Our customers test water six samples at a time and draw them through filter discs with one pump. We want to sell them a six-place vacuum filtration manifold for the bench, complete with sample vessels.

1. Volume: 1,000 a year. Works cost: 600 US dollars complete.
2. Six stations in a row, each shut on its own by a quarter turn of at most 0.5 N m. The setting must show at a glance.
3. Works at 80 kPa below atmosphere. The pump hose has a 9.5 mm bore.
4. Takes 47 mm filter discs, with at least 10 cm² filtering. Below the filter and its support, no passage narrower than 4 mm.
5. Vessels hold 300 ml at stations 1 and 4 and 250 ml elsewhere, with a readable scale and 10 mm spare below the rim.
6. Discs are changed without tools. One hand opens the vessel joint, with at most 65 N. A full vessel must not weep before the pump starts. Whatever closes the 250 ml joints hangs on 5 mm drying pegs.
7. At least 50 mm between vessel rims. At most 950 mm long, 170 mm deep with vessels off, and 420 mm high complete.
8. At most 4 kg with vessels and their fittings off. Two hands carry it with the vessels full.
9. Washed with water and ethanol. Vessels, and the shut-offs of stations 3 to 6, are autoclaved at 121 °C. Those four shut-offs come apart for cleaning and run without grease. The other two may be replaced whole.
10. Shut-offs connect by 1/4 NPT. Each station also accepts customers' own glassware on No. 8 stoppers.
11. Stations 1 to 3 and 4 to 6 serve two teams and must look different. Station 2 runs the blank and needs its own mark. The second team removes its stopper seats with a 22 mm spanner.
12. We have lathes, mills, presses and a glass shop. Regular suppliers do castings, extrusions, sheet metal, plastics, rubber, springs, welding and plating.

---

The vacuum sets the loads. 80 kPa is 0.08 N/mm². Over a 40 mm opening it presses the filter disc down with 0.08 × 1,257 = 100 N, so the disc needs a rigid porous support. On a No. 8 stopper seat 37.8 mm across it gives 0.08 × 1,122 = 90 N, which pulls the stopper tighter. For carrying, I expect about 6.4 kg with empty vessels. Four times 250 ml and two times 300 ml add 1.6 kg, so each hand lifts about 39 N.

**One tube that carries its own threads**

The vessel rims are 76 mm across, so the pitch must be at least 126 mm. I take 135 mm, which leaves 59 mm between rims. Five pitches plus the ends give an 800 mm tube. The hose barb at one end and a hand screw at the other bring the length to 835 mm.

The tube is 35 mm across with a 9.6 mm bore. That leaves a 12.7 mm wall, and the ports for 1/4 NPT are tapped 12.5 mm deep, so the full thread lies in the wall. A thin tube with welded bosses would be lighter, but it needs six welds that must seal and stay upright, and the cost aim speaks against that. The same heavy tube in stainless steel would weigh 695 cm³ × 7.9 = 5.5 kg, over the limit by itself. In aluminium 6061-T6 it weighs 1.9 kg. A 35 mm square bar would add 0.55 kg and pass the 4 kg by about 0.25 kg. So I choose heavy-wall round extrusion, turned at the ends, drilled, tapped and anodised. The ports are tapped 1/4 NPT, though drawn without their taper, and the nipples seal in them with PTFE tape.

Two 12 mm aluminium end plates are both feet and handles. With full vessels the centre of gravity lies at (6.4 × 136 + 1.6 × 300) / 8.0 = 169 mm. In plates 98 mm high the hands would lift 81 mm below it and would have to keep the manifold from rolling over. So each plate is 215 mm high, 152 mm wide at the foot and 130 mm at the top, with a 110 × 150 mm hand slot. The hands lift at 205 mm, 36 mm above the centre of gravity, and the manifold hangs nearly upright. The clamps bring its weight 6.4 × 7 / 8.0 = 5.6 mm forwards, so it leans by about 9°, and the water rises 5 mm at one side of vessels with at least 16 mm spare. The long slot saves weight, and station 1's clamp points forwards, more than 20 mm clear of the plate. The bar over the slot is 10 mm high and bends under 39 N to 39 × 110 / 4 / 200 = 5 MPa. The plates are milled, with 10 mm corners in the slot for a sturdy cutter. They press onto 32 mm knurled seats with 0.08 mm interference, against a shoulder, so no screws are needed.

With empty glass, a forward push of about 11 N at the highest rim would tip a manifold that stands free (63 × 67 / 373), as the clamps shift its weight about 7 mm forwards. Wider feet would help, but the depth limit allows only a little more. So a bracket sawn from 40 mm aluminium angle, 6 mm thick, holds each end plate. Two 5 mm screws, which aren't in the model yet, fix it to the bench, and an M6 hand screw goes through the plate into it, 114 mm from the front edge of the feet and 34 mm from the back one. A forward push of 50 N loads each bracket with (50 × 373 − 63 × 67) / 2 / 114 = 63 N, a backward one with (50 × 373 − 63 × 81) / 2 / 34 = 199 N. For carrying, the hand screws come out and the brackets stay on the bench.

**Two kinds of valve**

Stations 1 and 2 may have valves that are replaced whole. A bought mini ball valve is the cheapest answer there. Stations 3 to 6 need one that strips in the lab. A ground taper plug would strip easily but needs grease. A small ball valve keeps its seats behind a preloaded retainer, which is no job for a lab bench.

I therefore use a straight 12 mm plug in an 18 mm square brass body, sealed by O-rings alone. A 5 mm cross hole is the passage. One ring at each end of the bore seals to the room. A third lies in a saddle groove in the plug's side, and a quarter turn carries it round the lower port. The ring in the plug's back groove has 1.25 mm of room for a 1.5 mm cord, a squeeze of 17%, and the other two are close to that. A collar behind and a circlip in front hold the plug; with the clip off, it draws out backwards. A flat on the collar meets a 2 mm pin at both ends of the turn.

The bodies are turned from square brass bar, cross-bored and plated. The plugs are turned in stainless 316. The levers are moulded in PEI, which stands the autoclave. They point up when open.

**Cups and stoppers**

Each valve carries a turned aluminium cup with a No. 8 taper at its mouth and an 18 mm well below, in which the glass stem drips. The first team's cups are hard anodised grey and the second's are plain silver, so the colour is in the surface and cannot peel. The silver ones have 22 mm spanner flats. The stoppers are moulded EPDM, black, with a green one at station 2. Their 14 mm bore stretches over a 15.5 mm stem. Vacuum pulls the stem down with only 0.08 × 189 = 15 N, and a full holder with its clamp weighs about 7 N; this grip must hold both.

**Glass under the height limit**

The operator must read the level and autoclave the vessel, so funnel and base are borosilicate, made on the glass lathe with a fired enamel scale. A straight funnel as wide as its 47 mm neck would need 210 mm of height for 300 ml. Even on the lowest holder, at 236 mm, that passes 420 mm. I widen the body to 73 mm. Both sizes share that tube and differ in height, 109 and 116 mm, and in their scales.

The base holds a 41 mm frit that carries the disc. Both flanges are ground flat, with no spigot, so forceps can slide under the disc's edge. Stations 4 and 5 stand their holders highest over the cups and have 146 mm stems; the others have 124 mm.

**Opening the joint with one hand**

A screw clamp seals well but takes two hands. A screwed collar would need threads on the glass. I use a sprung clamp with two forks that slide over the 57 mm flanges from the side. The spring gives 3.35 N m, and the forks bear 47.7 mm from the hinge, so they press with 70 N. On the 415 mm² rim between 41 and 47 mm that is 0.17 N/mm², against about 0.001 from a full funnel's head of water.

Squeezing acts about 83 mm from the pin. It takes 40 N to start and 58 N with the handles together. Both handles slope down, away from the pouring hand. The jaws are 2.5 mm aluminium sheet. At 6,000 pairs a year press tools pay, and one thickness with rounded bends suits them. They are pressed in the soft T4 temper and aged to T6 afterwards, since T6 tends to crack in bends this tight. The clamps for the 250 ml stations have a 6 mm hanging hole.

I also buy the barb, drain plug, O-rings, clips, stop pins, screws, washers, frits and discs.

**Putting it together**

Both plates go on in one press stroke, in a fixture that sets their feet on one flat and the ports upright. The taped barb and drain plug follow, then the bench brackets with their hand screws. Each plug valve body gets its stop pin and front ring. Each plug gets its back ring, port ring and lever, then slides into its body from behind, and the circlip follows. The valves are taped and screwed in with their levers to the back, then the cups. The jaws are nested round the spring and its sleeve, and the pin and two E-clips close the hinge. Last come stoppers, bases, discs, funnels and clamps.

**Check against the brief**

- Cost: not costed; quotes and work times must be added up against the 600 dollars before release. The bought ball valves, the unwelded tube, the pressed jaws and the shared funnel body serve it.
- Quarter turn: met. Seen from the front, a shut lever stands out to the side and an open one is hidden behind its valve and cup. Torque: to be tested; I estimate 0.2 to 0.3 N m.
- Holding 80 kPa, and the stoppers' grip on the stems: to be tested. The barb suits 9.5 mm hose.
- Filter: met for 47 mm discs. The area is 11.3 cm², against at least 10, at the ledge under the frit, its narrowest place.
- Passage: met below the frit, 5 mm in the plug valves against at least 4.
- Vessels: volume and 10 mm spare height met, with about 22 mm above the 250 ml mark and 16 mm above the 300 ml mark. The scale has a line every 25 ml from 100 ml. Lines alone would have to be counted, so every second one has its figure beside it, 5 mm high.
- Joint: met by calculation, with the hand 83 mm from the pin, and no tools. The glass is free at 10°, which takes 3.35 × 56 / 46 / 0.083 = 49 N, or 54 N with a spring 10% too strong, against 65 N. Weeping: to be tested. Hanging: met, with 6 mm holes for 5 mm pegs.
- Size: met, at 59 mm between rims (at least 50), 835 mm long (at most 950), 152 mm deep (170) and 373 mm high (420).
- Mass: met against 4 kg, about 3.7 kg with glass, stoppers and clamps off, or 3.9 kg with the brackets. Carrying: met by calculation, as the hands lift 36 mm above the full manifold's centre of gravity.
- Water and ethanol: met by the materials. Stripping: met, by the circlip. Autoclave and running without grease: the materials and rings are chosen for both, but ring life is to be tested.
- 1/4 NPT, No. 8 stoppers, team colours, blank mark and spanner flats: met.

Some weak spots stay open. Bleach and acid attack the aluminium and the plating, so the buyer must say whether either is used. About 6 ml stays in the tube below the barb's bore until the drain plug is taken out. The clamp handles reach about 60 mm in front of the feet. Until the brackets are screwed to the bench, and whenever the hand screws are out, a push of about 11 N at the highest rim still tips the manifold. I have yet to ask the buyer whether it may stand free with its glass on; if so, it needs fold-out feet. Two kinds of valve also mean two sets of spares.

design.py (build123d, millimetres) builds the pieces and their assembly, and ends with product, the parts list, where each made piece names the folder of its shop programs. Its other words: bodies: what moves as one, the first standing still; joins: how the copies of a body hold; joints: a tree, each at 0 in the pose drawn; stops: copies that meet at the end of a range; springs: their two ends; order: each copy with the way it comes from, and how far; show: about six seconds of the product at work; yearly: how many are made in a year; spec: the ratings, loads, sizes and flows of such a product. Part 1 of 2:

FILE: design.py
"""Six-place vacuum filtration manifold with six clamped 47 mm glass filter holders."""
import math

from build123d import *


# Pipe threads: 1/4-18 NPT (ASME B1.20.1) at every joint; barb and drain plug are drawn without their taper
NPT_D, NPT_PITCH, NPT_TIP_D, NPT_TAPER = 13.5, 1.411, 13.25, 1 / 16
PORT_CORE, PORT_DEEP, PORT_SINK = 11.7, 12.5, 15  # core, tapped depth and countersink
THREAD_IN, THREAD_SHOWN, THREAD_CHAMFER, TAPE_T = 10, 3.5, 1.2, 0.2  # 5.8 in by hand, two turns by wrench, and up to one more to set the lever to the back
NIPPLE = THREAD_IN + THREAD_SHOWN
DRILL_POINT = 118

# Tube
TUBE_D, TUBE_Z, SPAN, PITCH = 35, 31.5, 776, 135
TUBE_BORE = 9.6  # it leaves stock for the end ports
SEAT_D, SEAT_PRESS, SEAT_LEAD = 32, 0.08, 0.5  # press seat in the end plates, knurled and drawn plain, with a lead-in on both
PORT_DRILLED, END_DRILLED = 15, 17

# End plate
PLATE_W, PLATE_TOP_W, PLATE_H, PLATE_T, PLATE_R, PLATE_EDGE = 152, 130, 215, 12, 15, 1  # the hands lift above the full manifold's centre of gravity, at 169
SLOT_W, SLOT_H, SLOT_Z, SLOT_R = 110, 150, 130, 10
FOOT_W, ARCH_H, ARCH_RUN, FOOT_R, ARCH_R = 25, 4, 8, 2, 10
TUBE_END = SPAN / 2 + PLATE_T

# Bench bracket of aluminium angle, and the M6 hand screw that holds the end plate to it; the screws into the bench are not drawn
ANGLE, ANGLE_T, BRACKET_W = 40, 6, 36
BENCH_HOLE, BENCH_AT, BENCH_SIDE = 5.5, 22, 10
LOCK_Y, LOCK_Z, LOCK_D, LOCK_CLEAR = 40, 26, 6, 6.6
LOCK_L, LOCK_HEAD_D, LOCK_HEAD = 20, 20, 10

# Plug valve
BODY_W, BODY_H, CORNER_ANGLE = 18, 21, 30
PLUG_D, PLUG_TIP, PLUG_CHAMFER = 12, 12.5, 0.5
PASSAGE, PLUG_PLAY, END_PLAY, LEAD_IN = 5, 0.08, 0.05, 0.5  # the play is before plating
RING_CORD, RING_GROOVE = 1.5, 2  # all three O-rings are squeezed by 17%
RING_BORE, RING_AT = 9.5, 6.9  # two O-rings round the plug seal to the room: the back one lies in the plug
FRONT_RING_BORE, FRONT_GROOVE_D = 11.5, 14.4  # and the front one in the body, so that neither crosses a port on its way in
PORT_RING_R, PORT_EDGE = 3.8, 0.2  # an O-ring 6 x 1.5 in the plug's side rides over the lower port's rounded edge, closes round it and shuts the valve
PORT_GROOVE = 2.5  # its groove has a round floor, and is wider than the others to leave the ring room in the autoclave
CIRCLIP_GROOVE, CIRCLIP_SLOT, CIRCLIP_T = 11.5, 1.1, 1  # DIN 471, 12 x 1
COLLAR_D, COLLAR_T = 18, 4.5
STOP_D, STOP_L, STOP_IN, STOP_AT, STOP_DRILLED = 2, 8, 5, 6.5, 5  # grooved pin, drawn plain, driven home in a drilled hole
COLLAR_FLAT = STOP_AT - STOP_D / 2  # meets the stop pin at both ends of a quarter turn
SPIGOT_D, SPIGOT_L, SPIGOT_FLAT = 10, 7.5, 3
SCREW_D, SCREW_L, SCREW_CORE, SCREW_TAPPED, SCREW_DRILLED = 3, 8, 2.5, 7, 9
HUB_D, SOCKET_L, HUB_FLOOR, HUB_PLAY, SCREW_CLEAR = 15, 7, 2.5, 0.2, 3.4
WASHER_D, WASHER_T, WASHER_BORE = 7, 0.5, 3.2  # DIN 137 wave washer, drawn flat
BLADE_L, BLADE_T, DRAFT = 28, 4.4, 1
COLLAR_AT = BODY_W / 2 + END_PLAY
PLUG_END = COLLAR_AT + COLLAR_T + SPIGOT_L
PLUG_GROOVES = [(CIRCLIP_GROOVE, CIRCLIP_SLOT, -(BODY_W + CIRCLIP_SLOT) / 2), (RING_BORE, RING_GROOVE, RING_AT)]
VALVE_TURN = 90

# Mini ball valve
HEX_AF, HEX_L, BALL_AT = 20, 38.5, 12
BALL_D, BALL_BORE, BALL_STEM = 11, 7, 5  # ball and stem are drawn as one with the lever, without seats, seal and stop lug
KNOB_D, KNOB_TIP_D, KNOB_L, KNOB_AT, KNOB_T = 17, 5, 19, 12, 9

# Hose barb for 9.5 mm hose and drain plug, both 1/4 NPT male
BARB_AF, BARB_HEX, BARB_L, BARB_CREST, BARB_ROOT, BARB_BORE, BARBS, BARB_STANDS = 17, 5, 19, 11, 9.3, 6.5, 4, 1
DRAIN_L, DRAIN_AF, DRAIN_SOCKET = 10, 6.35, 5

# Stopper cup; its seat has the taper of a No. 8 stopper
CUP_D, CUP_L, SHANK_D, CUP_EDGE = 42, 75, 24, 0.8
SILVER_HEAD, SILVER_CONE, SILVER_BLEND = 22, 7, 5
GREY_HEAD, GREY_CONE, GREY_BLEND = 27, 6, 3
FLATS_AF, FLATS_H = 22, 9
MOUTH_D, SEAT_L = 37.8, 19
WELL_D, WELL_FROM, WELL_L = 18, 24, 58  # room for the glass stem

# Stoppers: what lies in the cup is a No. 8 on both kinds, so that it bears over its whole depth
NO_8_TOP, NO_8_BOTTOM, NO_8_H, STOPPER_IN = 41, 33, 25, 16
GREEN_STOPPER, BLACK_STOPPER = (NO_8_TOP, NO_8_H - STOPPER_IN), (42, 20)  # top, and how far it stands out of the cup
STOPPER_BORE, STOPPER_EDGE = 14, 0.8  # the bore is stretched over the stem
STOPPER_SINK = 17.5
STOPPER_TAPER = (NO_8_TOP - NO_8_BOTTOM) / NO_8_H

# Glass holder for 47 mm filter discs: two flat ground flanges seal on the disc's rim
FLANGE_D, FLANGE_R, NECK_D, NECK_R, OPEN_D = 57, 1.5, 47, 1.5, 40
FUNNEL_D, GLASS_WALL, BEAD_D, BEAD_H = 73, 2.2, 76, 4
FUNNEL_FLANGE, NECK_TOP, SHOULDER_RISE, SHOULDER_R = 8.5, 22.5, 5, 16
FUNNEL_H = {250: 109, 300: 116}  # by ml
TICK_FIRST, TICK_STEP, TICK_W, TICK_DEEP = 100, 25, 0.8, 0.1  # the scale is fired on in enamel, and drawn as fine engraved lines
TICK_ARCS = {250: (24, 12), 300: (50, 34)}  # degrees that the long and the short ticks span
FIGURE_W, FIGURE_H, FIGURE_LINE, FIGURE_STEP = 2.6, 4.4, 0.6, 4.2  # width and height between the middles of the strokes
FIGURE_AT = 12  # degrees from the end of a long tick to the middle of its figures
FIGURES = {"0": (0, 2, 3, 4, 5, 6), "1": (5, 6), "2": (0, 1, 2, 4, 5), "3": (0, 1, 2, 5, 6), "5": (0, 1, 2, 3, 6)}  # strokes of each figure
BASE_FLANGE, BOWL_END, BOWL_R, STEM_D, STEM_BORE = 11.5, 34, 19, 15.5, 11
STEM_END, LONG_STEM_END, STEM_BEVEL = 124, 146, 30  # the whole drip tip hangs in the cup's well
FRIT_D, FRIT_T = 41, 4
MEMBRANE_D, MEMBRANE_T = 47, 0.15

# Clamp: x runs from the handles to the fork tips, the glass stands on x = 0
SHEET, WALL_R, JAW_PLAY = 2.5, 2.5, 0.4
LOWER_HALF = 23.5
UPPER_HALF = LOWER_HALF + SHEET + JAW_PLAY
JAW_TIP, JAW_KINK, JAW_REAR, FLARE, KINK_R = 16, -34, -62, 17, 8
FORK_D, FORK_R = 50.5, 3
PIN_X, PIN_DROP, PIN_D, PIN_HOLE = -43, 13.5, 6, 6.2
TOE, BITE_X = 1, 4.7  # the forks close in by a degree, so that they bear where they leave the flange, near its axis, on thick or thin glass
PIN_RISE = 2 * SHEET + BASE_FLANGE + MEMBRANE_T + FUNNEL_FLANGE - PIN_DROP + (BITE_X - PIN_X) * math.radians(TOE)
ROOT_L, ROOT_R = 3.5, 4
HANDLE_STRIP, HANDLE_R, HANG_D, HANG_AT = 40, 22, 6, 13
EAR_FROM, SKIRT_R = -32.5, 2
UPPER = dict(half=UPPER_HALF, bend=43, width=29, length=97, blend=25, end_r=14, pin=PIN_DROP, skirt=11.5, ear=[(-39.5, 24.5, 7), (JAW_REAR, 11, 1.5)], hole=True)
LOWER = dict(half=LOWER_HALF, bend=-67, width=27, length=89, blend=60, end_r=13, pin=PIN_RISE, skirt=10, ear=[(-42, 21, 6), (JAW_REAR, 6.5, 1.5)], hole=True)
PLAIN_UPPER, PLAIN_LOWER = (dict(jaw, skirt=9, hole=False) for jaw in (UPPER, LOWER))
ECLIP_GROOVE, ECLIP_D, ECLIP_T, ECLIP_SLOT = 5, 11, 0.7, 0.75  # DIN 6799, 5
ECLIP_AT = UPPER_HALF + JAW_PLAY
PIN_HALF, PIN_CHAMFER = 29.5, 0.5
JAW_OPEN, JAW_EASED, CLAMP_OFF = 20.7, 10, 55  # degrees until the handles meet, and to free the glass; mm to draw it off

# Torsion spring
WIRE, COIL_R, COIL_PITCH, COILS, LEG, LEG_CHAMFER = 3.8, 7.8, 3.9, 9, 18, 0.5
PRELOAD = 46  # degrees, for 70 N on the flanges; with the handles together the wire bears 900 MPa, 60% of its strength
ARBOR_D, ARBOR_WALL, ARBOR_L = 10.5, 2.1, 41  # sleeve on the pin that keeps the coil from cocking

# Stations from the left: height of the membrane, turn of the clamp, turn of the funnel's scale
HOLDERS = [(255, 80, -70), (239, 50, 160), (236, 52, 35), (257, 66, -65), (248, 53, 60), (239, 58, 190)]
STATIONS = range(1, len(HOLDERS) + 1)
BALL_VALVES = {1: -8, 2: 0}  # station: turn on its thread
PLUG_VALVES = {3: 155, 4: 60, 5: -115, 6: -55}  # station: turn of the circlip
SILVER_CUPS = {4: 45, 5: 40, 6: -35}  # station: turn of the flats
GREEN, TALL = (2,), (1, 4)  # the tall funnels come with the clamps that have no hanging holes
LONG = (4, 5)  # the holders that stand highest over their cups have the long stem
VALVE_FOOT = TUBE_Z + TUBE_D / 2 + THREAD_SHOWN

UP = (Align.CENTER, Align.CENTER, Align.MIN)
DOWN = (Align.CENTER, Align.CENTER, Align.MAX)


def tan(degrees):
    return math.tan(math.radians(degrees))


def outline(points):
    """A face from corners (x, y) or (x, y, radius)."""
    with BuildSketch() as face:
        Polygon(*[p[:2] for p in points], align=None)
        for x, y, radius in (p for p in points if len(p) == 3):
            fillet(face.vertices().sort_by_distance((x, y, 0))[0], radius)
    return face.sketch


def turned(points):
    """A solid of revolution about z from corners (r, z) or (r, z, radius)."""
    with BuildPart() as solid:
        with BuildSketch(Plane.XZ):
            add(outline(points))
        revolve(axis=Axis.Z)
    return solid.part


def drilled(d, depth):
    """The room that a twist drill leaves, from z = 0 downward."""
    return turned([(0, 0), (0, -depth - d / 2 / tan(DRILL_POINT / 2)), (d / 2, -depth), (d / 2, 0)])


def npt_port(depth):
    """The room of a countersunk port for 1/4 NPT that is drilled to depth, from z = 0 downward."""
    r, sink = NPT_D / 2, PORT_SINK / 2
    return drilled(PORT_CORE, depth) + turned([(0, 0), (0, -PORT_DEEP), (r, -PORT_DEEP), (r, r - sink), (sink, 0)])


def station_x(n):
    return (n - (len(STATIONS) + 1) / 2) * PITCH


def make_tube():
    seat, shoulder = (SEAT_D + SEAT_PRESS) / 2, SPAN / 2
    half = [(TUBE_D / 2, shoulder), (seat, shoulder), (seat, TUBE_END - SEAT_LEAD / tan(20)), (seat - SEAT_LEAD, TUBE_END), (TUBE_BORE / 2, TUBE_END)]
    with BuildPart() as tube:
        add(turned(half + [(r, -z) for r, z in reversed(half)]), rotation=(0, -90, 0))
        with Locations(Location((TUBE_END, 0, 0), (0, 90, 0)), Location((-TUBE_END, 0, 0), (0, -90, 0))):  # barb and drain plug
            add(npt_port(END_DRILLED), mode=Mode.SUBTRACT)
        with Locations(*[(station_x(n), 0, TUBE_D / 2) for n in STATIONS]):  # valves
            add(npt_port(PORT_DRILLED), mode=Mode.SUBTRACT)
    return tube.part


def plate_corners():
    side = PLATE_W / 2
    right = [(side - FOOT_W - ARCH_RUN, ARCH_H, ARCH_R), (side - FOOT_W, 0, ARCH_R), (side, 0, FOOT_R), (PLATE_TOP_W / 2, PLATE_H, PLATE_R)]
    return right + [(-x, y, r) for x, y, r in reversed(right)]


def make_end_plate():
    with BuildPart() as plate:
        with BuildSketch():
            add(outline(plate_corners()))
            with Locations((0, SLOT_Z)):
                RectangleRounded(SLOT_W, SLOT_H, SLOT_R, mode=Mode.SUBTRACT)
        extrude(amount=PLATE_T)
        fillet(plate.edges().group_by(Axis.Z)[0] + plate.edges().group_by(Axis.Z)[-1], PLATE_EDGE)
        with Locations((0, TUBE_Z)):
            Hole(SEAT_D / 2)
        chamfer(plate.edges(Select.LAST).filter_by(GeomType.CIRCLE), SEAT_LEAD)
        with Locations((LOCK_Y, LOCK_Z)):  # hand screw
            Hole(LOCK_CLEAR / 2)
    return plate.part


def make_bench_bracket():
    """The upright leg bears on the end plate at x = 0, the other leg lies on the bench."""
    with BuildPart() as bracket:
        with BuildSketch(Plane.XZ):
            add(outline([(0, 0), (ANGLE, 0), (ANGLE, ANGLE_T, 2), (ANGLE_T, ANGLE_T, 4), (ANGLE_T, ANGLE, 2), (0, ANGLE)]))
        extrude(amount=BRACKET_W / 2, both=True)
        with Locations((BENCH_AT, -BENCH_SIDE), (BENCH_AT, BENCH_SIDE)):
            Hole(BENCH_HOLE / 2)
        with Locations((0, 0, LOCK_Z)):
            Cylinder(LOCK_D / 2, 4 * ANGLE_T, rotation=(0, 90, 0), mode=Mode.SUBTRACT)
    return bracket.part


def nipple_profile():
    """(r, z) of a 1/4 NPT nipple's crests, from its tip at z = 0 back to its shoulder."""
    tip = (NPT_TIP_D + NPT_TAPER * THREAD_CHAMFER) / 2
    return [(tip - THREAD_CHAMFER, 0), (tip, -THREAD_CHAMFER), (NPT_D / 2, (NPT_TIP_D - NPT_D) / NPT_TAPER), (NPT_D / 2, -NIPPLE)]


def valve_blank(across, length):
    """What turning leaves of a bar: bevelled corners, and a nipple at each end."""
    end = length / 2 + NIPPLE
    half = [(across, length / 2 - across / 2 * tan(CORNER_ANGLE)), (across / 2, length / 2), *[(r, end + z) for r, z in reversed(nipple_profile())], (0, end)]
    return turned(half + [(x, -z) for x, z in reversed(half)])


def make_valve_body():
    face, r = BODY_W / 2, PLUG_D / 2
    with BuildPart() as body:
        Box(BODY_W, BODY_W, BODY_H + 2 * NIPPLE)
        add(valve_blank(BODY_W, BODY_H), mode=Mode.INTERSECT)
        Hole(PASSAGE / 2)
        add(turned([(0, -face), (r, -face), (r, face - LEAD_IN / tan(30)), (r + LEAD_IN, face), (0, face)]), rotation=(-90, 0, 0), mode=Mode.SUBTRACT)
        fillet([e for e in body.edges(Select.LAST) if abs(e.center().Y) < PASSAGE], PORT_EDGE)
        with Locations((0, -RING_AT, 0)):
            Cylinder(FRONT_GROOVE_D / 2, RING_GROOVE, rotation=(90, 0, 0), mode=Mode.SUBTRACT)
        with Locations(Location((STOP_AT, face, -STOP_AT), (-90, 0, 0))):
            add(drilled(STOP_D, STOP_DRILLED), mode=Mode.SUBTRACT)
    return body.part


def plug_profile():
    """(r, z) from the nose to the collar."""
    r = (PLUG_D - PLUG_PLAY) / 2
    return [(r - PLUG_CHAMFER, -PLUG_TIP), (r, PLUG_CHAMFER - PLUG_TIP), (r, COLLAR_AT), (COLLAR_D / 2, COLLAR_AT)]


PLUG_SIDE = Plane((0, 0, 0), x_dir=(0, 0, 1), z_dir=(-1, 0, 0))  # the side that faces down when the valve is shut


def saddle(cord, steps=24):
    """The middle of a cord on the floor of the port ring's groove, as points on PLUG_SIDE: a circle that is draped over the plug."""
    groove, middle = (RING_BORE + PORT_GROOVE) / 2, (RING_BORE + cord) / 2
    plan = [(PORT_RING_R * math.cos(2 * math.pi * k / steps), PORT_RING_R * math.sin(2 * math.pi * k / steps)) for k in range(steps)]
    return [(x, y * middle / groove, math.sqrt(groove**2 - y**2) * middle / groove) for x, y in plan]


def draped(cord, wall=0):
    """A cord laid once round the saddle; with a wall, the groove that a ball cutter leaves on that way."""
    path = Edge.make_spline([Vector(p) for p in saddle(cord)], periodic=True)
    with BuildPart() as ring:
        with BuildSketch(Plane(path @ 0, x_dir=(-1, 0, 0), z_dir=path % 0)):
            Circle(cord / 2)
            if wall:
                Rectangle(cord, wall, align=(Align.CENTER, Align.MIN))
        sweep(path=path, binormal=Pos(0, 0, cord) * path)
    return PLUG_SIDE * ring.part


def make_valve_plug():
    back = COLLAR_AT + COLLAR_T
    with BuildPart() as plug:
        add(turned([(0, -PLUG_TIP), *plug_profile(), (COLLAR_D / 2, back), (SPIGOT_D / 2, back), (SPIGOT_D / 2, PLUG_END - PLUG_CHAMFER),
                    (SPIGOT_D / 2 - PLUG_CHAMFER, PLUG_END), (0, PLUG_END)]))
        for d, width, middle in PLUG_GROOVES:
            with BuildSketch(Plane.XY.offset(middle)):
                Circle(PLUG_D)
                Circle(d / 2, mode=Mode.SUBTRACT)
            extrude(amount=width / 2, both=True, mode=Mode.SUBTRACT)
        with Locations((0, COLLAR_FLAT, COLLAR_AT), (0, SPIGOT_FLAT, back)):  # stop flat, and the flat that drives the plug
            Box(COLLAR_D, COLLAR_D, PLUG_END, align=(Align.CENTER, Align.MIN, Align.MIN), mode=Mode.SUBTRACT)
        Cylinder(PASSAGE / 2, COLLAR_D, rotation=(90, 0, 0), mode=Mode.SUBTRACT)
        add(draped(PORT_GROOVE, wall=PORT_GROOVE), mode=Mode.SUBTRACT)  # groove of the port ring
        with Locations((0, 0, PLUG_END)):
            add(drilled(SCREW_CORE, SCREW_DRILLED), mode=Mode.SUBTRACT)
            Cylinder(SCREW_D / 2, SCREW_TAPPED, align=DOWN, mode=Mode.SUBTRACT)
    return plug.part


def make_valve_lever():
    with BuildPart() as lever:
        with BuildSketch() as plan:
            Circle(HUB_D / 2)
            with Locations((0, -BLADE_L / 2)):
                SlotOverall(BLADE_L, BLADE_T, rotation=90)
            fillet(plan.vertices().filter_by_position(Axis.Y, -HUB_D / 2, -1), 2)
        extrude(amount=SOCKET_L + HUB_FLOOR, taper=DRAFT)
        with BuildSketch(Plane.XY.offset(SOCKET_L)):
            Circle((SPIGOT_D + HUB_PLAY) / 2)
            with Locations((0, SPIGOT_FLAT + HUB_PLAY / 2)):
                Rectangle(HUB_D, HUB_D, align=(Align.CENTER, Align.MIN), mode=Mode.SUBTRACT)
        extrude(amount=-SOCKET_L, taper=-0.6 * DRAFT, mode=Mode.SUBTRACT)
        Hole(SCREW_CLEAR / 2)
    return lever.part


def cup_outside(head, cone, blend):
    """(r, z) from the foot to the mouth."""
    return [(SHANK_D / 2 - CUP_EDGE, 0), (SHANK_D / 2, CUP_EDGE), (SHANK_D / 2, CUP_L - head - cone, blend), (CUP_D / 2, CUP_L - head, blend),
            (CUP_D / 2, CUP_L - CUP_EDGE), (CUP_D / 2 - CUP_EDGE, CUP_L)]


def cup_seat():
    """(r, z) from the mouth to the well."""
    return [(MOUTH_D / 2, CUP_L, CUP_EDGE), ((MOUTH_D - STOPPER_TAPER * SEAT_L) / 2, CUP_L - SEAT_L), (WELL_D / 2, CUP_L - WELL_FROM)]


def make_cup(head, cone, blend, flats):
    with BuildPart() as cup:
        add(turned([(0, 0), *cup_outside(head, cone, blend), *cup_seat(), (0, CUP_L - WELL_FROM)]))
        with Locations((0, 0, CUP_L)):
            add(drilled(WELL_D, WELL_L), mode=Mode.SUBTRACT)
        add(npt_port(CUP_L - WELL_L), rotation=(180, 0, 0), mode=Mode.SUBTRACT)
        if flats:
            with GridLocations(FLATS_AF + SHANK_D, 0, 2, 1):
                Box(SHANK_D, SHANK_D, FLATS_H, align=UP, mode=Mode.SUBTRACT)
    return cup.part


def make_silver_cup():
    return make_cup(SILVER_HEAD, SILVER_CONE, SILVER_BLEND, flats=True)


def make_grey_cup():
    return make_cup(GREY_HEAD, GREY_CONE, GREY_BLEND, flats=False)


def stopper_bore(out):
    """(r, z) from the top face down."""
    return [(STOPPER_SINK / 2, 0), (STOPPER_BORE / 2, (STOPPER_BORE - STOPPER_SINK) / 2), (STOPPER_BORE / 2, -out - STOPPER_IN)]


def make_stopper(top, out):
    waist = NO_8_BOTTOM + STOPPER_TAPER * STOPPER_IN
    return turned([*stopper_bore(out), (NO_8_BOTTOM / 2, -out - STOPPER_IN, STOPPER_EDGE), (waist / 2, -out), (top / 2, 0)])


def base_outside(end):
    """(r, z) from the stem's end to the ground face."""
    return [(STEM_D / 2, -end), (STEM_D / 2, -BOWL_END, 2.5), (NECK_D / 2, 4 - BOWL_END, BOWL_R - 3), (NECK_D / 2, -BASE_FLANGE, NECK_R),
            (FLANGE_D / 2, -BASE_FLANGE, FLANGE_R), (FLANGE_D / 2, 0, FLANGE_R)]


def base_inside(end):
    ledge = FRIT_D / 2 - 1.5
    return [(STEM_BORE / 2, -end), (STEM_BORE / 2, 2.2 - BOWL_END, 4.5), (ledge, 6 - BOWL_END, BOWL_R - 6), (ledge, -FRIT_T), (FRIT_D / 2, -FRIT_T), (FRIT_D / 2, 0)]


def make_support_base(end):
    with BuildPart() as base:
        add(turned(base_outside(end) + base_inside(end)[::-1]))
        split(bisect_by=Plane((STEM_D / 2, 0, -end), z_dir=(tan(STEM_BEVEL), 0, 1)))  # drip tip
    return base.part


def funnel_outside(ml):
    """(r, z) from the ground face to the rim."""
    top = FUNNEL_H[ml]
    return [(FLANGE_D / 2, 0, FLANGE_R), (FLANGE_D / 2, FUNNEL_FLANGE, FLANGE_R), (NECK_D / 2, FUNNEL_FLANGE, NECK_R), (NECK_D / 2, NECK_TOP, 2),
            (FUNNEL_D / 2, NECK_TOP + SHOULDER_RISE, SHOULDER_R), (FUNNEL_D / 2, top - BEAD_H - 1, 2), (BEAD_D / 2, top - BEAD_H + 1, 2), (BEAD_D / 2, top, 1.8)]


def funnel_inside(ml):
    r = FUNNEL_D / 2 - GLASS_WALL
    return [(OPEN_D / 2, 0), (OPEN_D / 2, NECK_TOP + 2, 4), (r, NECK_TOP + SHOULDER_RISE + 2, SHOULDER_R - GLASS_WALL), (r, FUNNEL_H[ml], 1.8)]


def ticks(ml):
    """The level and the arc of each tick of the scale; the levels follow from the funnel's inside shape."""
    *inside, (r, top, _) = funnel_inside(ml)
    brim = turned([(0, 0), *inside, (r, top), (0, top)]).volume
    return [(top - (brim - 1000 * mark) / (math.pi * r**2), TICK_ARCS[ml][k % 2]) for k, mark in enumerate(range(TICK_FIRST, ml + 1, TICK_STEP))]


def figures(mark):
    """The figures of a mark in plain strokes, as deep as the ticks, on the funnel's side at x > 0."""
    w, h = FIGURE_W / 2, FIGURE_H / 2
    strokes = [(0, y, FIGURE_W + FIGURE_LINE, FIGURE_LINE) for y in (h, 0, -h)]
    strokes += [(x, y, FIGURE_LINE, h + FIGURE_LINE) for x in (-w, w) for y in (h / 2, -h / 2)]
    with BuildPart() as solid:
        with BuildSketch(Plane((FUNNEL_D / 2 - 1, 0, 0), x_dir=(0, 1, 0), z_dir=(1, 0, 0))):
            for place, figure in enumerate(str(mark)):
                for k in FIGURES[figure]:
                    x, y, wide, high = strokes[k]
                    with Locations(((place - 1) * FIGURE_STEP + x, y)):
                        Rectangle(wide, high)
        extrude(amount=2)
        Cylinder(FUNNEL_D / 2 - TICK_DEEP, 2 * FIGURE_H, mode=Mode.SUBTRACT)
    return solid.part


def make_funnel(ml):
    with BuildPart() as funnel:
        add(turned(funnel_outside(ml) + funnel_inside(ml)[::-1]))
        for level, arc in ticks(ml):
            with BuildSketch(Plane.XZ.rotated((0, 0, -arc / 2))):
                with Locations((FUNNEL_D / 2 + TICK_W / 2 - TICK_DEEP, level)):
                    Circle(TICK_W / 2)
            revolve(axis=Axis.Z, revolution_arc=arc, mode=Mode.SUBTRACT)
        for k, (level, arc) in list(enumerate(ticks(ml)))[::2]:  # figures beside the long ticks
            figure = figures(TICK_FIRST + k * TICK_STEP)
            with Locations(Location((0, 0, level), (0, 0, arc / 2 + FIGURE_AT))):
                add(figure.solids(), mode=Mode.SUBTRACT)
    return funnel.part


def handle_plane(jaw):
    """At the end of the root bend, in the middle of the sheet: z along the handle, y out of its outer face."""
    centre = Vector(JAW_REAR - ROOT_L, 0, -ROOT_R - SHEET if jaw["bend"] > 0 else ROOT_R)
    root = Plane((JAW_REAR - ROOT_L, 0, -SHEET / 2), x_dir=(0, -1, 0), z_dir=(-1, 0, 0))
    return Plane(Pos(centre) * Rot(0, -jaw["bend"], 0) * Pos(-centre) * root.location), Axis(centre, (0, -1 if jaw["bend"] > 0 else 1, 0))


def channel(half, inset, depth=PIN_DROP + PIN_RISE, longer=0):
    """The fork's channel as a solid, drawn in by inset."""
    kink, side, tip = JAW_KINK + inset * tan(FLARE / 2), half - inset, JAW_TIP + longer
    edge = [(JAW_REAR - longer, side), (kink, side, KINK_R + inset), (tip, side + (tip - kink) * tan(FLARE))]
    with BuildPart() as solid:
        with BuildSketch(Plane.XY.offset(-inset)):
            add(outline([(x, -y, *r) for x, y, *r in edge] + edge[::-1]))
        extrude(amount=inset - depth)
        fillet(solid.edges().group_by(Axis.Z)[-1].filter_by(Axis.Y, reverse=True), WALL_R + SHEET - inset)
    return solid.part


def handle(jaw, length):
    """The root bend, and the handle that grows from flat to hollow, before its edges are trimmed."""
    start, bend_axis = handle_plane(jaw)
    with BuildPart() as solid:
        with BuildSketch(start) as flat:
            Rectangle(HANDLE_STRIP, SHEET)
        with BuildSketch(start.offset(jaw["blend"])) as hollow:
            spread = math.degrees(HANDLE_STRIP / HANDLE_R)
            with BuildLine():
                arcs = [CenterArc((0, -HANDLE_R), HANDLE_R + side, 90 - spread / 2, spread) for side in (SHEET / 2, -SHEET / 2)]
                Line(arcs[0] @ 0, arcs[1] @ 0)
                Line(arcs[0] @ 1, arcs[1] @ 1)
            make_face()
        loft(ruled=True)
        extrude(hollow.sketch, length - jaw["blend"], dir=start.z_dir)
        revolve(flat.sketch, bend_axis.reverse(), abs(jaw["bend"]))
    return solid.part


def wall_corners(jaw):
    """The free edge of a side wall from the fork's tip rearward, as (x, depth, radius)."""
    return [(JAW_TIP, jaw["skirt"], SKIRT_R), (EAR_FROM, jaw["skirt"], 2 * SKIRT_R), *jaw["ear"]]


def make_jaw(jaw):
    """The outer face lies on z = 0, the side walls point down."""
    half, width, length = jaw["half"], jaw["width"], jaw["length"]
    start = handle_plane(jaw)[0]
    tip = start.origin + start.z_dir * length
    trimming = Plane(tip, x_dir=(-1, 0, 0), z_dir=(0, 0, 1)) if jaw["bend"] > 0 else Plane(tip, x_dir=(0, 0, 1), z_dir=(1, 0, 0))
    with BuildPart() as grip:
        add(handle(jaw, length + jaw["end_r"]))
        with BuildSketch(trimming):
            RectangleRounded(2 * length, width, jaw["end_r"], align=(Align.MAX, Align.CENTER))
        extrude(amount=length, both=True, mode=Mode.INTERSECT)
        if jaw["hole"]:
            with Locations(Plane(tip - start.z_dir * HANG_AT, z_dir=start.y_dir)):
                Cylinder(HANG_D / 2, 3 * SHEET, mode=Mode.SUBTRACT)
    with BuildPart() as fork:
        add(channel(half, 0))
        add(channel(half, SHEET), mode=Mode.SUBTRACT)
        with BuildSketch(Plane.XZ):  # side walls with their ears
            add(outline([(JAW_TIP, 1), (JAW_REAR, 1), *[(x, -z, r) for x, z, r in reversed(wall_corners(jaw))]]))
            with Locations((PIN_X, -jaw["pin"])):
                Circle(PIN_HOLE / 2, mode=Mode.SUBTRACT)
        extrude(amount=2 * half, both=True, mode=Mode.INTERSECT)
        with BuildSketch():  # opening of the fork
            Circle(FORK_D / 2)
            mouth = [(0, FORK_D / 2), (JAW_TIP, FORK_D / 2 + JAW_TIP * tan(FLARE), FORK_R), (JAW_TIP, 2 * half), (JAW_TIP + SHEET, 2 * half)]
            add(outline([(x, -y, *r) for x, y, *r in mouth] + mouth[::-1]))
        extrude(amount=-SHEET, mode=Mode.SUBTRACT)
        with BuildSketch():  # root of the handle
            with Locations((JAW_REAR, 0)):
                Rectangle(ROOT_L, width + 2 * ROOT_L, align=(Align.MAX, Align.CENTER))
            with Locations((JAW_REAR - ROOT_L, 0)), GridLocations(0, width + 2 * ROOT_L, 1, 2):
                Circle(ROOT_L, mode=Mode.SUBTRACT)
        extrude(amount=-SHEET)
        add(grip.part)
    return fork.part


def make_hinge_pin():
    with BuildPart() as pin:
        Cylinder(PIN_D / 2, 2 * PIN_HALF)
        chamfer(pin.edges().filter_by(GeomType.CIRCLE), PIN_CHAMFER)
        with BuildSketch(*[Plane.XY.offset(side * (ECLIP_AT + ECLIP_SLOT / 2)) for side in (1, -1)]):
            Circle(PIN_D)
            Circle(ECLIP_GROOVE / 2, mode=Mode.SUBTRACT)
        extrude(amount=ECLIP_SLOT / 2, both=True, mode=Mode.SUBTRACT)
    return pin.part


def make_spring_arbor():
    return make_disc(ARBOR_D, ARBOR_L, ARBOR_D - 2 * ARBOR_WALL)


def leg_angle(room, reach):
    """How far a leg leans out from the coil to bear on a jaw that is room from the pin's axis."""
    return math.degrees(math.asin((room - WIRE / 2) / math.hypot(reach, COIL_R)) - math.atan2(COIL_R, reach))


LEG_UP = leg_angle(UPPER["pin"] - SHEET, LEG - LEG_CHAMFER) + TOE
LEG_DOWN = leg_angle(LOWER["pin"] - SHEET, LEG - LEG_CHAMFER)
WOUND = 360 * COILS + 180 - LEG_UP - LEG_DOWN
COIL_L = COIL_PITCH * WOUND / 360


def make_clamp_spring():
    """Wound about z, and drawn as fitted; y is up. Squeezing the legs together winds it tighter."""
    end = COIL_L / 2
    path = [Rot(0, 0, LEG_DOWN) * Edge.make_line((-LEG, -COIL_R, -end), (0, -COIL_R, -end)),
            Rot(0, 0, LEG_DOWN - 90) * Edge.make_helix(COIL_PITCH, COIL_L, COIL_R, (0, 0, -end)),
            Rot(0, 0, -LEG_UP) * Edge.make_line((0, COIL_R, end), (-LEG, COIL_R, end))]
    with BuildPart() as spring:
        with BuildSketch(Plane(path[0] @ 0, z_dir=path[0] % 0)):
            Circle(WIRE / 2)
        sweep(path=Wire(path))
        chamfer(spring.faces().filter_by(GeomType.PLANE).edges(), LEG_CHAMFER)
    return spring.part


# Bought parts

def make_ball_valve_body():
    with BuildPart() as body:
        with BuildSketch():
            RegularPolygon(HEX_AF / 2, 6, major_radius=False)
        extrude(amount=HEX_L / 2 + NIPPLE, both=True)
        add(valve_blank(HEX_AF, HEX_L), mode=Mode.INTERSECT)
        Hole(BALL_BORE / 2)
        with Locations(Location((0, 0, BALL_AT - HEX_L / 2), (-90, 0, 0))):
            Cylinder(BALL_STEM / 2 + 3, KNOB_AT - 0.3, align=UP)
            Sphere(BALL_D / 2 + 0.05, mode=Mode.SUBTRACT)
            Cylinder(BALL_STEM / 2 + 0.05, KNOB_AT, align=UP, mode=Mode.SUBTRACT)
        Hole(BALL_BORE / 2)
    return body.part


def make_ball_valve_lever():
    with BuildPart() as lever:
        Sphere(BALL_D / 2)
        Cylinder(BALL_STEM / 2, KNOB_AT, align=UP)
        Cylinder(BALL_BORE / 2, BALL_D, rotation=(90, 0, 0), mode=Mode.SUBTRACT)
        with BuildSketch(Plane.XY.offset(KNOB_AT)):
            Circle(KNOB_D / 2)
            with Locations((0, -KNOB_L)):
                Circle(KNOB_TIP_D / 2)
            make_hull()
        extrude(amount=KNOB_T)
    return lever.part


def make_hose_barb():
    step = BARB_L / BARBS
    tail = [p for k in range(BARBS) for p in ((BARB_CREST / 2, BARB_HEX + k * step), (BARB_ROOT / 2, BARB_HEX + (k + 1) * step))]
    with BuildPart() as barb:
        with BuildSketch():
            RegularPolygon(BARB_AF / 2, 6, major_radius=False)
        extrude(amount=BARB_HEX)
        Cylinder(NPT_D / 2, THREAD_IN + BARB_STANDS, align=DOWN)
        add(turned([(0, BARB_HEX), *tail, (0, BARB_HEX + BARB_L)]))
        Hole(BARB_BORE / 2)
    return barb.part


def make_drain_plug():
    with BuildPart() as plug:
        Cylinder(NPT_D / 2, DRAIN_L, align=DOWN)
        chamfer(plug.edges().sort_by(Axis.Z)[0], THREAD_CHAMFER)
        with BuildSketch():
            RegularPolygon(DRAIN_AF / 2, 6, major_radius=False)
        extrude(amount=-DRAIN_SOCKET, mode=Mode.SUBTRACT)
    return plug.part


def make_disc(d, thickness, bore=0):
    with BuildPart() as disc:
        Cylinder(d / 2, thickness, align=UP)
        if bore:
            Hole(bore / 2)
    return disc.part


def make_o_ring(bore):
    with BuildPart() as ring:
        Torus((bore + RING_CORD) / 2, RING_CORD / 2)
    return ring.part


def make_port_ring():
    return draped(RING_CORD)


def make_circlip():
    inner, lug, back, gap, wide, hole = CIRCLIP_GROOVE / 2, 3.3, 1.8, 2.4, 3.2, 1.7
    across = (gap + wide) / 2
    with BuildPart() as ring:
        with BuildSketch():
            with Locations((0, 0.2 * back)):
                Circle(inner + 0.8 * back)
            with Locations((-across, -0.6 * inner), (across, -0.6 * inner)):
                Rectangle(wide, inner + lug, align=(Align.CENTER, Align.MAX))
            Circle(inner + lug, mode=Mode.INTERSECT)
            Circle(inner, mode=Mode.SUBTRACT)
            Rectangle(gap, inner + 2 * lug, align=(Align.CENTER, Align.MAX), mode=Mode.SUBTRACT)
            down = math.sqrt((inner + lug - hole) ** 2 - across**2)
            with Locations((-across, -down), (across, -down)):
                Circle(hole / 2, mode=Mode.SUBTRACT)
        extrude(amount=CIRCLIP_T)
    return ring.part


def make_e_clip():
    with BuildPart() as clip:
        with BuildSketch():
            Circle(ECLIP_D / 2)
            Circle(ECLIP_GROOVE / 2, mode=Mode.SUBTRACT)
            add(outline([(0, -2.05), (2.5, -2.05), (ECLIP_D / 2, -3.2), (ECLIP_D / 2, 3.2), (2.5, 2.05), (0, 2.05)]), mode=Mode.SUBTRACT)
            with PolarLocations(3, 2, 125, 220):  # reliefs between the three tongues
                SlotOverall(3.6, 2, rotation=90, mode=Mode.SUBTRACT)
        extrude(amount=ECLIP_T)
    return clip.part


def make_screw():
    with BuildPart() as screw:
        Cylinder(2.8, 2.4, align=UP)
        fillet(screw.edges().sort_by(Axis.Z)[-1], 1.2)
        Cylinder(SCREW_D / 2, SCREW_L, align=DOWN)
        with Locations((0, 0, 2.4)), PolarLocations(0, 2, 0, 180):
            Box(3, 0.7, 1.5, align=DOWN, mode=Mode.SUBTRACT)
    return screw.part


def make_hand_screw():
    with BuildPart() as knob:
        Cylinder(LOCK_HEAD_D / 2, LOCK_HEAD, align=UP)
        chamfer(knob.edges().filter_by(GeomType.CIRCLE), 0.5)
        Cylinder(LOCK_D / 2, LOCK_L, align=DOWN)
    return knob.part


# Places

BACK = Rot(-90, 0, 0)  # turns a piece's z toward the back


def valve_length(n):
    return HEX_L if n in BALL_VALVES else BODY_H


def at_valve(n):
    return Location((station_x(n), 0, VALVE_FOOT + valve_length(n) / 2), (0, 0, BALL_VALVES.get(n, 0)))


def at_plug(n):
    return at_valve(n) * Pos(0, 0, BALL_AT - HEX_L / 2 if n in BALL_VALVES else 0) * BACK


def at_cup(n):
    return Location((station_x(n), 0, VALVE_FOOT + valve_length(n) + THREAD_SHOWN), (0, 0, SILVER_CUPS.get(n, 0)))


def at_stopper(n):
    return at_cup(n) * Pos(0, 0, CUP_L + (GREEN_STOPPER if n in GREEN else BLACK_STOPPER)[1])


def at_base(n):
    return Pos(station_x(n), 0, HOLDERS[n - 1][0])


def at_funnel(n):
    return at_base(n) * Location((0, 0, MEMBRANE_T), (0, 0, HOLDERS[n - 1][2]))


def at_clamp(n):
    return at_base(n) * Location((0, 0, -BASE_FLANGE - SHEET), (0, 0, HOLDERS[n - 1][1]))


def at_lower(n):
    return at_clamp(n) * Rot(180, 0, 0)


def at_upper(n):
    return at_clamp(n) * Location((PIN_X, 0, PIN_RISE), (0, TOE, 0)) * Pos(-PIN_X, 0, PIN_DROP)


def at_pin(n):
    return at_clamp(n) * Location((PIN_X, 0, PIN_RISE), (90, 0, 0))


def others(stations):
    return [n for n in STATIONS if n not in stations]

if __name__ == "__main__":
    plate, body, plug, lever, screw = make_end_plate(), make_valve_body(), make_valve_plug(), make_valve_lever(), make_screw()
    bracket, hand_screw = make_bench_bracket(), make_hand_screw()
    back_ring, front_ring, port_ring = make_o_ring(RING_BORE), make_o_ring(FRONT_RING_BORE), make_port_ring()
    circlip, e_clip, stop_pin, washer = make_circlip(), make_e_clip(), make_disc(STOP_D, STOP_L), make_disc(WASHER_D, WASHER_T, WASHER_BORE)
    ball_body, ball_lever, tape = make_ball_valve_body(), make_ball_valve_lever(), make_disc(NPT_D + 2 * TAPE_T, THREAD_SHOWN, NPT_D)
    silver_cup, grey_cup, black, green = make_silver_cup(), make_grey_cup(), make_stopper(*BLACK_STOPPER), make_stopper(*GREEN_STOPPER)
    base, long_base = make_support_base(STEM_END), make_support_base(LONG_STEM_END)
    frit, membrane = make_disc(FRIT_D, FRIT_T), make_disc(MEMBRANE_D, MEMBRANE_T)
    funnel, tall_funnel, pin, arbor, spring = make_funnel(250), make_funnel(300), make_hinge_pin(), make_spring_arbor(), make_clamp_spring()
    upper, lower, plain_upper, plain_lower = (make_jaw(jaw) for jaw in (UPPER, LOWER, PLAIN_UPPER, PLAIN_LOWER))
    assembly = Compound(children=[
        Pos(0, 0, TUBE_Z) * make_tube(),  # Tube-1
        *[Plane.YZ.offset(x).location * plate for x in (-TUBE_END, SPAN / 2)],  # End plate
        *[Location((side * SPAN / 2, LOCK_Y, 0), (0, 0, 90 + 90 * side)) * bracket for side in (-1, 1)],  # Bench bracket
        *[Location((side * TUBE_END, LOCK_Y, LOCK_Z), (0, 90 * side, 0)) * hand_screw for side in (-1, 1)],  # Hand screw
        Location((-TUBE_END - BARB_STANDS, 0, TUBE_Z), (0, -90, 0)) * make_hose_barb(),  # Hose barb-1
        Location((TUBE_END, 0, TUBE_Z), (0, 90, 0)) * make_drain_plug(),  # Drain plug-1
        *[at_valve(n) * ball_body for n in BALL_VALVES],  # Ball valve body
        *[at_plug(n) * ball_lever for n in BALL_VALVES],  # Ball valve lever
        *[at_valve(n) * body for n in PLUG_VALVES],  # Valve body
        *[at_plug(n) * plug for n in PLUG_VALVES],  # Valve plug
        *[at_plug(n) * Pos(0, 0, RING_AT) * back_ring for n in PLUG_VALVES],  # Back O-ring
        *[at_plug(n) * Pos(0, 0, -RING_AT) * front_ring for n in PLUG_VALVES],  # Front O-ring
        *[at_plug(n) * port_ring for n in PLUG_VALVES],  # Port O-ring
        *[at_plug(n) * Location((0, 0, -BODY_W / 2 - END_PLAY), (180, 0, turn)) * circlip for n, turn in PLUG_VALVES.items()],  # Circlip
        *[at_plug(n) * Pos(STOP_AT, STOP_AT, BODY_W / 2 - STOP_IN) * stop_pin for n in PLUG_VALVES],  # Stop pin
        *[at_plug(n) * Pos(0, 0, PLUG_END - SOCKET_L) * lever for n in PLUG_VALVES],  # Valve lever
        *[at_plug(n) * Pos(0, 0, PLUG_END + HUB_FLOOR) * washer for n in PLUG_VALVES],  # Wave washer
        *[at_plug(n) * Pos(0, 0, PLUG_END + HUB_FLOOR + WASHER_T) * screw for n in PLUG_VALVES],  # Lever screw
        *[at_valve(n) * Pos(0, 0, z) * tape for n in STATIONS for z in (-valve_length(n) / 2 - THREAD_SHOWN, valve_length(n) / 2)],  # Thread tape
        *[at_cup(n) * grey_cup for n in others(SILVER_CUPS)],  # Grey cup
        *[at_cup(n) * silver_cup for n in SILVER_CUPS],  # Silver cup
        *[at_stopper(n) * black for n in others(GREEN)],  # Black stopper
        *[at_stopper(n) * green for n in GREEN],  # Green stopper
        *[at_base(n) * base for n in others(LONG)],  # Support base
        *[at_base(n) * long_base for n in LONG],  # Long support base
        *[at_base(n) * Pos(0, 0, -FRIT_T) * frit for n in STATIONS],  # Frit
        *[at_base(n) * membrane for n in STATIONS],  # Membrane
        *[at_funnel(n) * funnel for n in others(TALL)],  # Funnel
        *[at_funnel(n) * tall_funnel for n in TALL],  # Tall funnel
        *[at_upper(n) * upper for n in others(TALL)],  # Upper jaw
        *[at_lower(n) * lower for n in others(TALL)],  # Lower jaw
        *[at_upper(n) * plain_upper for n in TALL],  # Plain upper jaw
        *[at_lower(n) * plain_lower for n in TALL],  # Plain lower jaw
        *[at_pin(n) * pin for n in STATIONS],  # Hinge pin
        *[at_pin(n) * Pos(0, 0, -ARBOR_L / 2) * arbor for n in STATIONS],  # Spring arbor
        *[at_pin(n) * spring for n in STATIONS],  # Clamp spring
        *[at_pin(n) * Location((0, 0, z), (0, 0, 90)) * e_clip for n in STATIONS for z in (ECLIP_AT, -ECLIP_AT - ECLIP_T)],  # E-clip
    ])


def copy(name, n, stations=STATIONS):
    return f"{name}-{list(stations).index(n) + 1}"


def pair(name, n):
    return [f"{name}-{2 * n - 1}", f"{name}-{2 * n}"]


def either(n, stations, name, otherwise):
    return copy(name, n, stations) if n in stations else copy(otherwise, n, others(stations))


def point(place, *xyz):
    return [round(v, 3) for v in (place * Pos(*xyz)).position]


def way(place, *xyz):
    return [round(v, 6) for v in (place * Pos(*xyz)).position - place.position]


def npt(male, start, end):
    return {"male": male, "d": NPT_D, "pitch": NPT_PITCH, "from": start, "to": end}


def nipples(length):
    return [npt(True, [0, 0, s * (length / 2 + NIPPLE)], [0, 0, s * (length / 2 + 1.5 * NPT_PITCH)]) for s in (1, -1)]


def put(copies, side, travel):
    return {"put": copies, "from": side, "travel": travel}


ABOVE = [0, 0, 1]
bodies, joins, joints, stops, springs, order = {"frame": ["Tube-1"]}, [], [], [], [], []
# Both plates are pressed on in one stroke, in a fixture that stands their feet on one flat and holds the ports upright
joins += [["End plate-1", "Tube-1", "press"], ["End plate-2", "Tube-1", "press"]]
order += [{"put": ["Tube-1"]}, put(["End plate-1"], [-1, 0, 0], 20), put(["End plate-2"], [1, 0, 0], 20),
          put(["Hose barb-1"], [-1, 0, 0], 15), put(["Drain plug-1"], [1, 0, 0], 15),
          put(["Bench bracket-1"], [1, 0, 0], 20), put(["Bench bracket-2"], [-1, 0, 0], 20),
          put(["Hand screw-1"], [-1, 0, 0], 25), put(["Hand screw-2"], [1, 0, 0], 25)]

for n in STATIONS:  # valves and cups
    back, front = way(at_plug(n), 0, 0, 1), way(at_plug(n), 0, 0, -1)
    joint = {"name": f"valve {n}", "type": "hinge", "on": "frame", "moves": f"plug {n}", "at": point(at_plug(n), 0, 0, 0), "axis": front, "range": [0, VALVE_TURN]}
    if n in BALL_VALVES:
        housing, turning = copy("Ball valve body", n, BALL_VALVES), copy("Ball valve lever", n, BALL_VALVES)
        bodies[f"plug {n}"] = [turning]
        joints.append({**joint, "holds_by": [turning, housing]})
        building = [{"put": [housing, turning]}]
    else:
        housing, turning, stop, clip, grip, lock, fixing = (
            copy(name, n, PLUG_VALVES) for name in ("Valve body", "Valve plug", "Stop pin", "Circlip", "Valve lever", "Wave washer", "Lever screw"))
        back_seal, port_seal, front_seal = (copy(name, n, PLUG_VALVES) for name in ("Back O-ring", "Port O-ring", "Front O-ring"))
        bodies[f"plug {n}"] = [turning, back_seal, port_seal, clip, grip, lock, fixing]
        joins += [[stop, housing, "press"], [clip, turning, "snap"]]
        joints.append({**joint, "holds_by": [back_seal, housing]})
        stops += [{"joint": f"valve {n}", "at": at, "between": [turning, stop]} for at in (0, VALVE_TURN)]
        order.append({"group": f"plug {n}", "steps": [{"put": [turning]}, put([back_seal], front, 25), put([port_seal], way(at_plug(n), -1, 0, 0), 8),
                                                      put([grip], back, 12), put([lock], back, 5), put([fixing], back, 15)]})
        building = [{"put": [housing]}, put([stop], back, 10), put([front_seal], front, 8), put([f"@plug {n}"], back, 30), put([clip], front, 8)]
    # The tape is wound on the whole of every male pipe thread, barb and drain plug too; only what stays in sight is drawn
    joins += [[tape, housing, "linked"] for tape in pair("Thread tape", n)]
    order += [{"group": f"valve {n}", "steps": [*building, {"put": pair("Thread tape", n), "in_place": "wound"}]},
              put([f"@valve {n}"], ABOVE, 20), put([either(n, SILVER_CUPS, "Silver cup", "Grey cup")], ABOVE, 20)]

for n in STATIONS:  # filter holders and clamps
    stopper, funnel = either(n, GREEN, "Green stopper", "Black stopper"), either(n, TALL, "Tall funnel", "Funnel")
    upper, lower = either(n, TALL, "Plain upper jaw", "Upper jaw"), either(n, TALL, "Plain lower jaw", "Lower jaw")
    base = either(n, LONG, "Long support base", "Support base")
    frit, membrane, pin, arbor, spring = (copy(name, n) for name in ("Frit", "Membrane", "Hinge pin", "Spring arbor", "Clamp spring"))
    clips, centre, outward = pair("E-clip", n), point(at_base(n), 0, 0, 0), way(at_clamp(n), -1, 0, 0)
    bodies |= {f"holder {n}": [base, frit, stopper], f"membrane {n}": [membrane], f"funnel {n}": [funnel],
               f"lower jaw {n}": [lower, pin, arbor, spring, *clips], f"upper jaw {n}": [upper]}
    # The frit is fused in on the glass lathe, before the base is annealed and ground, and not at assembly
    joins += [[frit, base, "weld"], [stopper, base, "press"], *[[clip, pin, "snap"] for clip in clips]]
    # Holder, funnel and clamp can also be turned about the stem, and off the glass the jaws close past 0
    unclamped = {f"clamp {n}": JAW_EASED, f"clamp off {n}": CLAMP_OFF}
    lift = {"type": "slide", "at": centre, "axis": ABOVE, "loose": True}
    joints += [{**lift, "name": f"holder {n}", "on": "frame", "moves": f"holder {n}", "range": [0, 70], "holds_by": [stopper, either(n, SILVER_CUPS, "Silver cup", "Grey cup")]},
               {"name": f"clamp off {n}", "type": "slide", "on": f"holder {n}", "moves": f"lower jaw {n}", "at": centre, "axis": outward, "range": [0, CLAMP_OFF],
                "loose": True, "after": {f"clamp {n}": JAW_EASED}, "holds_by": [lower, base]},
               {"name": f"clamp {n}", "type": "hinge", "on": f"lower jaw {n}", "moves": f"upper jaw {n}", "at": point(at_pin(n), 0, 0, 0), "axis": way(at_pin(n), 0, 0, 1), "range": [0, JAW_OPEN]},
               {**lift, "name": f"funnel {n}", "on": f"holder {n}", "moves": f"funnel {n}", "range": [0, 50], "after": unclamped},
               {**lift, "name": f"membrane {n}", "on": f"holder {n}", "moves": f"membrane {n}", "range": [0, 20], "after": {**unclamped, f"funnel {n}": 50}}]
    stops += [{"joint": f"clamp {n}", "at": 0, "between": [upper, funnel]}, {"joint": f"clamp {n}", "at": JAW_OPEN, "between": [upper, lower]}]
    springs.append({"copy": spring, "from": [f"lower jaw {n}", point(at_pin(n) * Rot(0, 0, LEG_DOWN), -LEG, -COIL_R, -COIL_L / 2)],
                    "to": [f"upper jaw {n}", point(at_pin(n) * Rot(0, 0, -LEG_UP), -LEG, COIL_R, COIL_L / 2)]})
    order += [{"group": f"holder {n}", "steps": [{"put": [base]}, put([frit], ABOVE, 10), put([stopper], [0, 0, -1], 80)]},
              put([f"@holder {n}"], ABOVE, 70), put([membrane], ABOVE, 10), put([funnel], ABOVE, 20),
              {"group": f"spring {n}", "steps": [{"put": [spring]}, put([arbor], way(at_pin(n), 0, 0, 1), 50)]},
              {"group": f"clamp {n}", "steps": [{"put": [lower]}, put([f"@spring {n}"], ABOVE, 25), put([upper], ABOVE, 40), put([pin], way(at_pin(n), 0, 0, 1), 60),
                                                put(clips, way(at_pin(n), 0, -1, 0), 12)]},
              put([f"@clamp {n}"], outward, CLAMP_OFF)]

GRIP = point(at_upper(5) * handle_plane(UPPER)[0].location, 0, SHEET / 2, UPPER["length"] - 2 * HANG_AT)
acts = [
    {"act": "hose on barb", "mate": "hose 9.5", "grip": "Hose barb-1", "at": [-TUBE_END - BARB_L, 0, TUBE_Z], "hold": "End plate-1", "from": 0, "to": BARB_L,
     "by": ["hose stretched over the barbs"], "curve": [[0, 0], [5, 20], [14, 35], [BARB_L, 45]], "source": "usual value"},
    {"act": "shut plug valve", "joint": "valve 5", "from": 0, "to": VALVE_TURN, "grip": "Valve lever-3", "at": point(at_plug(5), 0, 6 - BLADE_L, PLUG_END - 2), "hold": "Tube-1",
     "by": [["Back O-ring-3", "Valve body-3"], ["Front O-ring-3", "Valve plug-3"], ["Port O-ring-3", "Valve body-3"]], "curve": [[0, 0], [2, 9], [8, 6], [VALVE_TURN, 6]], "source": "worked"},
    {"act": "shut ball valve", "joint": "valve 2", "from": 0, "to": VALVE_TURN, "grip": "Ball valve lever-2", "at": point(at_plug(2), 0, 4 - KNOB_L, KNOB_AT + KNOB_T / 2), "hold": "Tube-1",
     "by": ["preloaded PTFE seats of the bought valve"], "curve": [[0, 0], [2, 18], [8, 12], [VALVE_TURN, 12]], "source": "usual value"},
    {"act": "seat stopper", "joint": "holder 5", "from": 15, "to": 0, "grip": "Black stopper-4", "at": point(at_stopper(5), 0, 0, -BLACK_STOPPER[1] / 2), "hold": "Tube-1",
     "by": [["Black stopper-4", "Silver cup-2"]], "curve": [[15, 0], [1, 0], [0, 40]], "source": "worked"},
    {"act": "thin pick", "joint": "membrane 5", "from": 0, "to": 20, "grip": "Membrane-5", "at": point(at_base(5), 0, 1 - MEMBRANE_D / 2, MEMBRANE_T), "hold": "Long support base-2",
     "by": ["suction"], "curve": [[0, 0], [0.5, 0.3], [3, 0.01], [20, 0.01]], "source": "usual value"},
    {"act": "set funnel", "joint": "funnel 5", "from": 50, "to": 0, "grip": "Funnel-3", "at": point(at_funnel(5), 0, 0, FUNNEL_H[250] / 2), "hold": "Long support base-2",
     "by": ["weight"], "curve": [[50, -1.4], [0, -1.4]], "source": "worked"},
    {"act": "spring clamp", "joint": "clamp 5", "from": 0, "to": JAW_EASED, "grip": "Upper jaw-3", "at": GRIP, "hold": "Lower jaw-3",
     "by": ["Clamp spring-5"], "curve": [[0, 40], [JAW_EASED, 49]], "source": "worked"},
    {"act": "draw clamp off", "joint": "clamp off 5", "from": 0, "to": CLAMP_OFF, "grip": "Lower jaw-3", "at": point(at_lower(5) * handle_plane(LOWER)[0].location, 0, 0, LOWER["length"] / 2),
     "hold": "Funnel-3", "by": [["Lower jaw-3", "Long support base-2"]], "curve": [[0, 1], [40, 1], [CLAMP_OFF, 0]], "source": "worked"},
    {"act": "lift", "mate": "bench", "grip": "End plate-1", "at": [-SPAN / 2 - PLATE_T / 2, 0, PLATE_H - 5], "hold": "End plate-2", "from": 0, "to": 100,
     "by": ["weight"], "curve": [[0, 63], [100, 63]], "source": "worked"},  # with the hand screws out
]

VACUUM = 0.8  # bar below the atmosphere
ALUMINIUM, GLASS, JAW_SHEET = "aluminium 6061-T6", "borosilicate glass 3.3", "aluminium 6061-T6"  # the jaws are pressed in T4 and aged to T6
BALL_VALVE = "mini ball valve 1/4 NPT, male to male, plated brass, PTFE seats, black lever, 15 bar"
product = {
    "name": "Six-place vacuum filtration manifold",
    "yearly": 1000,
    "pieces": {
        "Tube": {"folder": "tube", "material": ALUMINIUM, "finish": "anodised aluminium",
                 "threads": [npt(False, [s * TUBE_END, 0, 0], [s * (TUBE_END - PORT_DEEP), 0, 0]) for s in (1, -1)]
                 + [npt(False, [station_x(n), 0, TUBE_D / 2], [station_x(n), 0, TUBE_D / 2 - PORT_DEEP]) for n in STATIONS]},
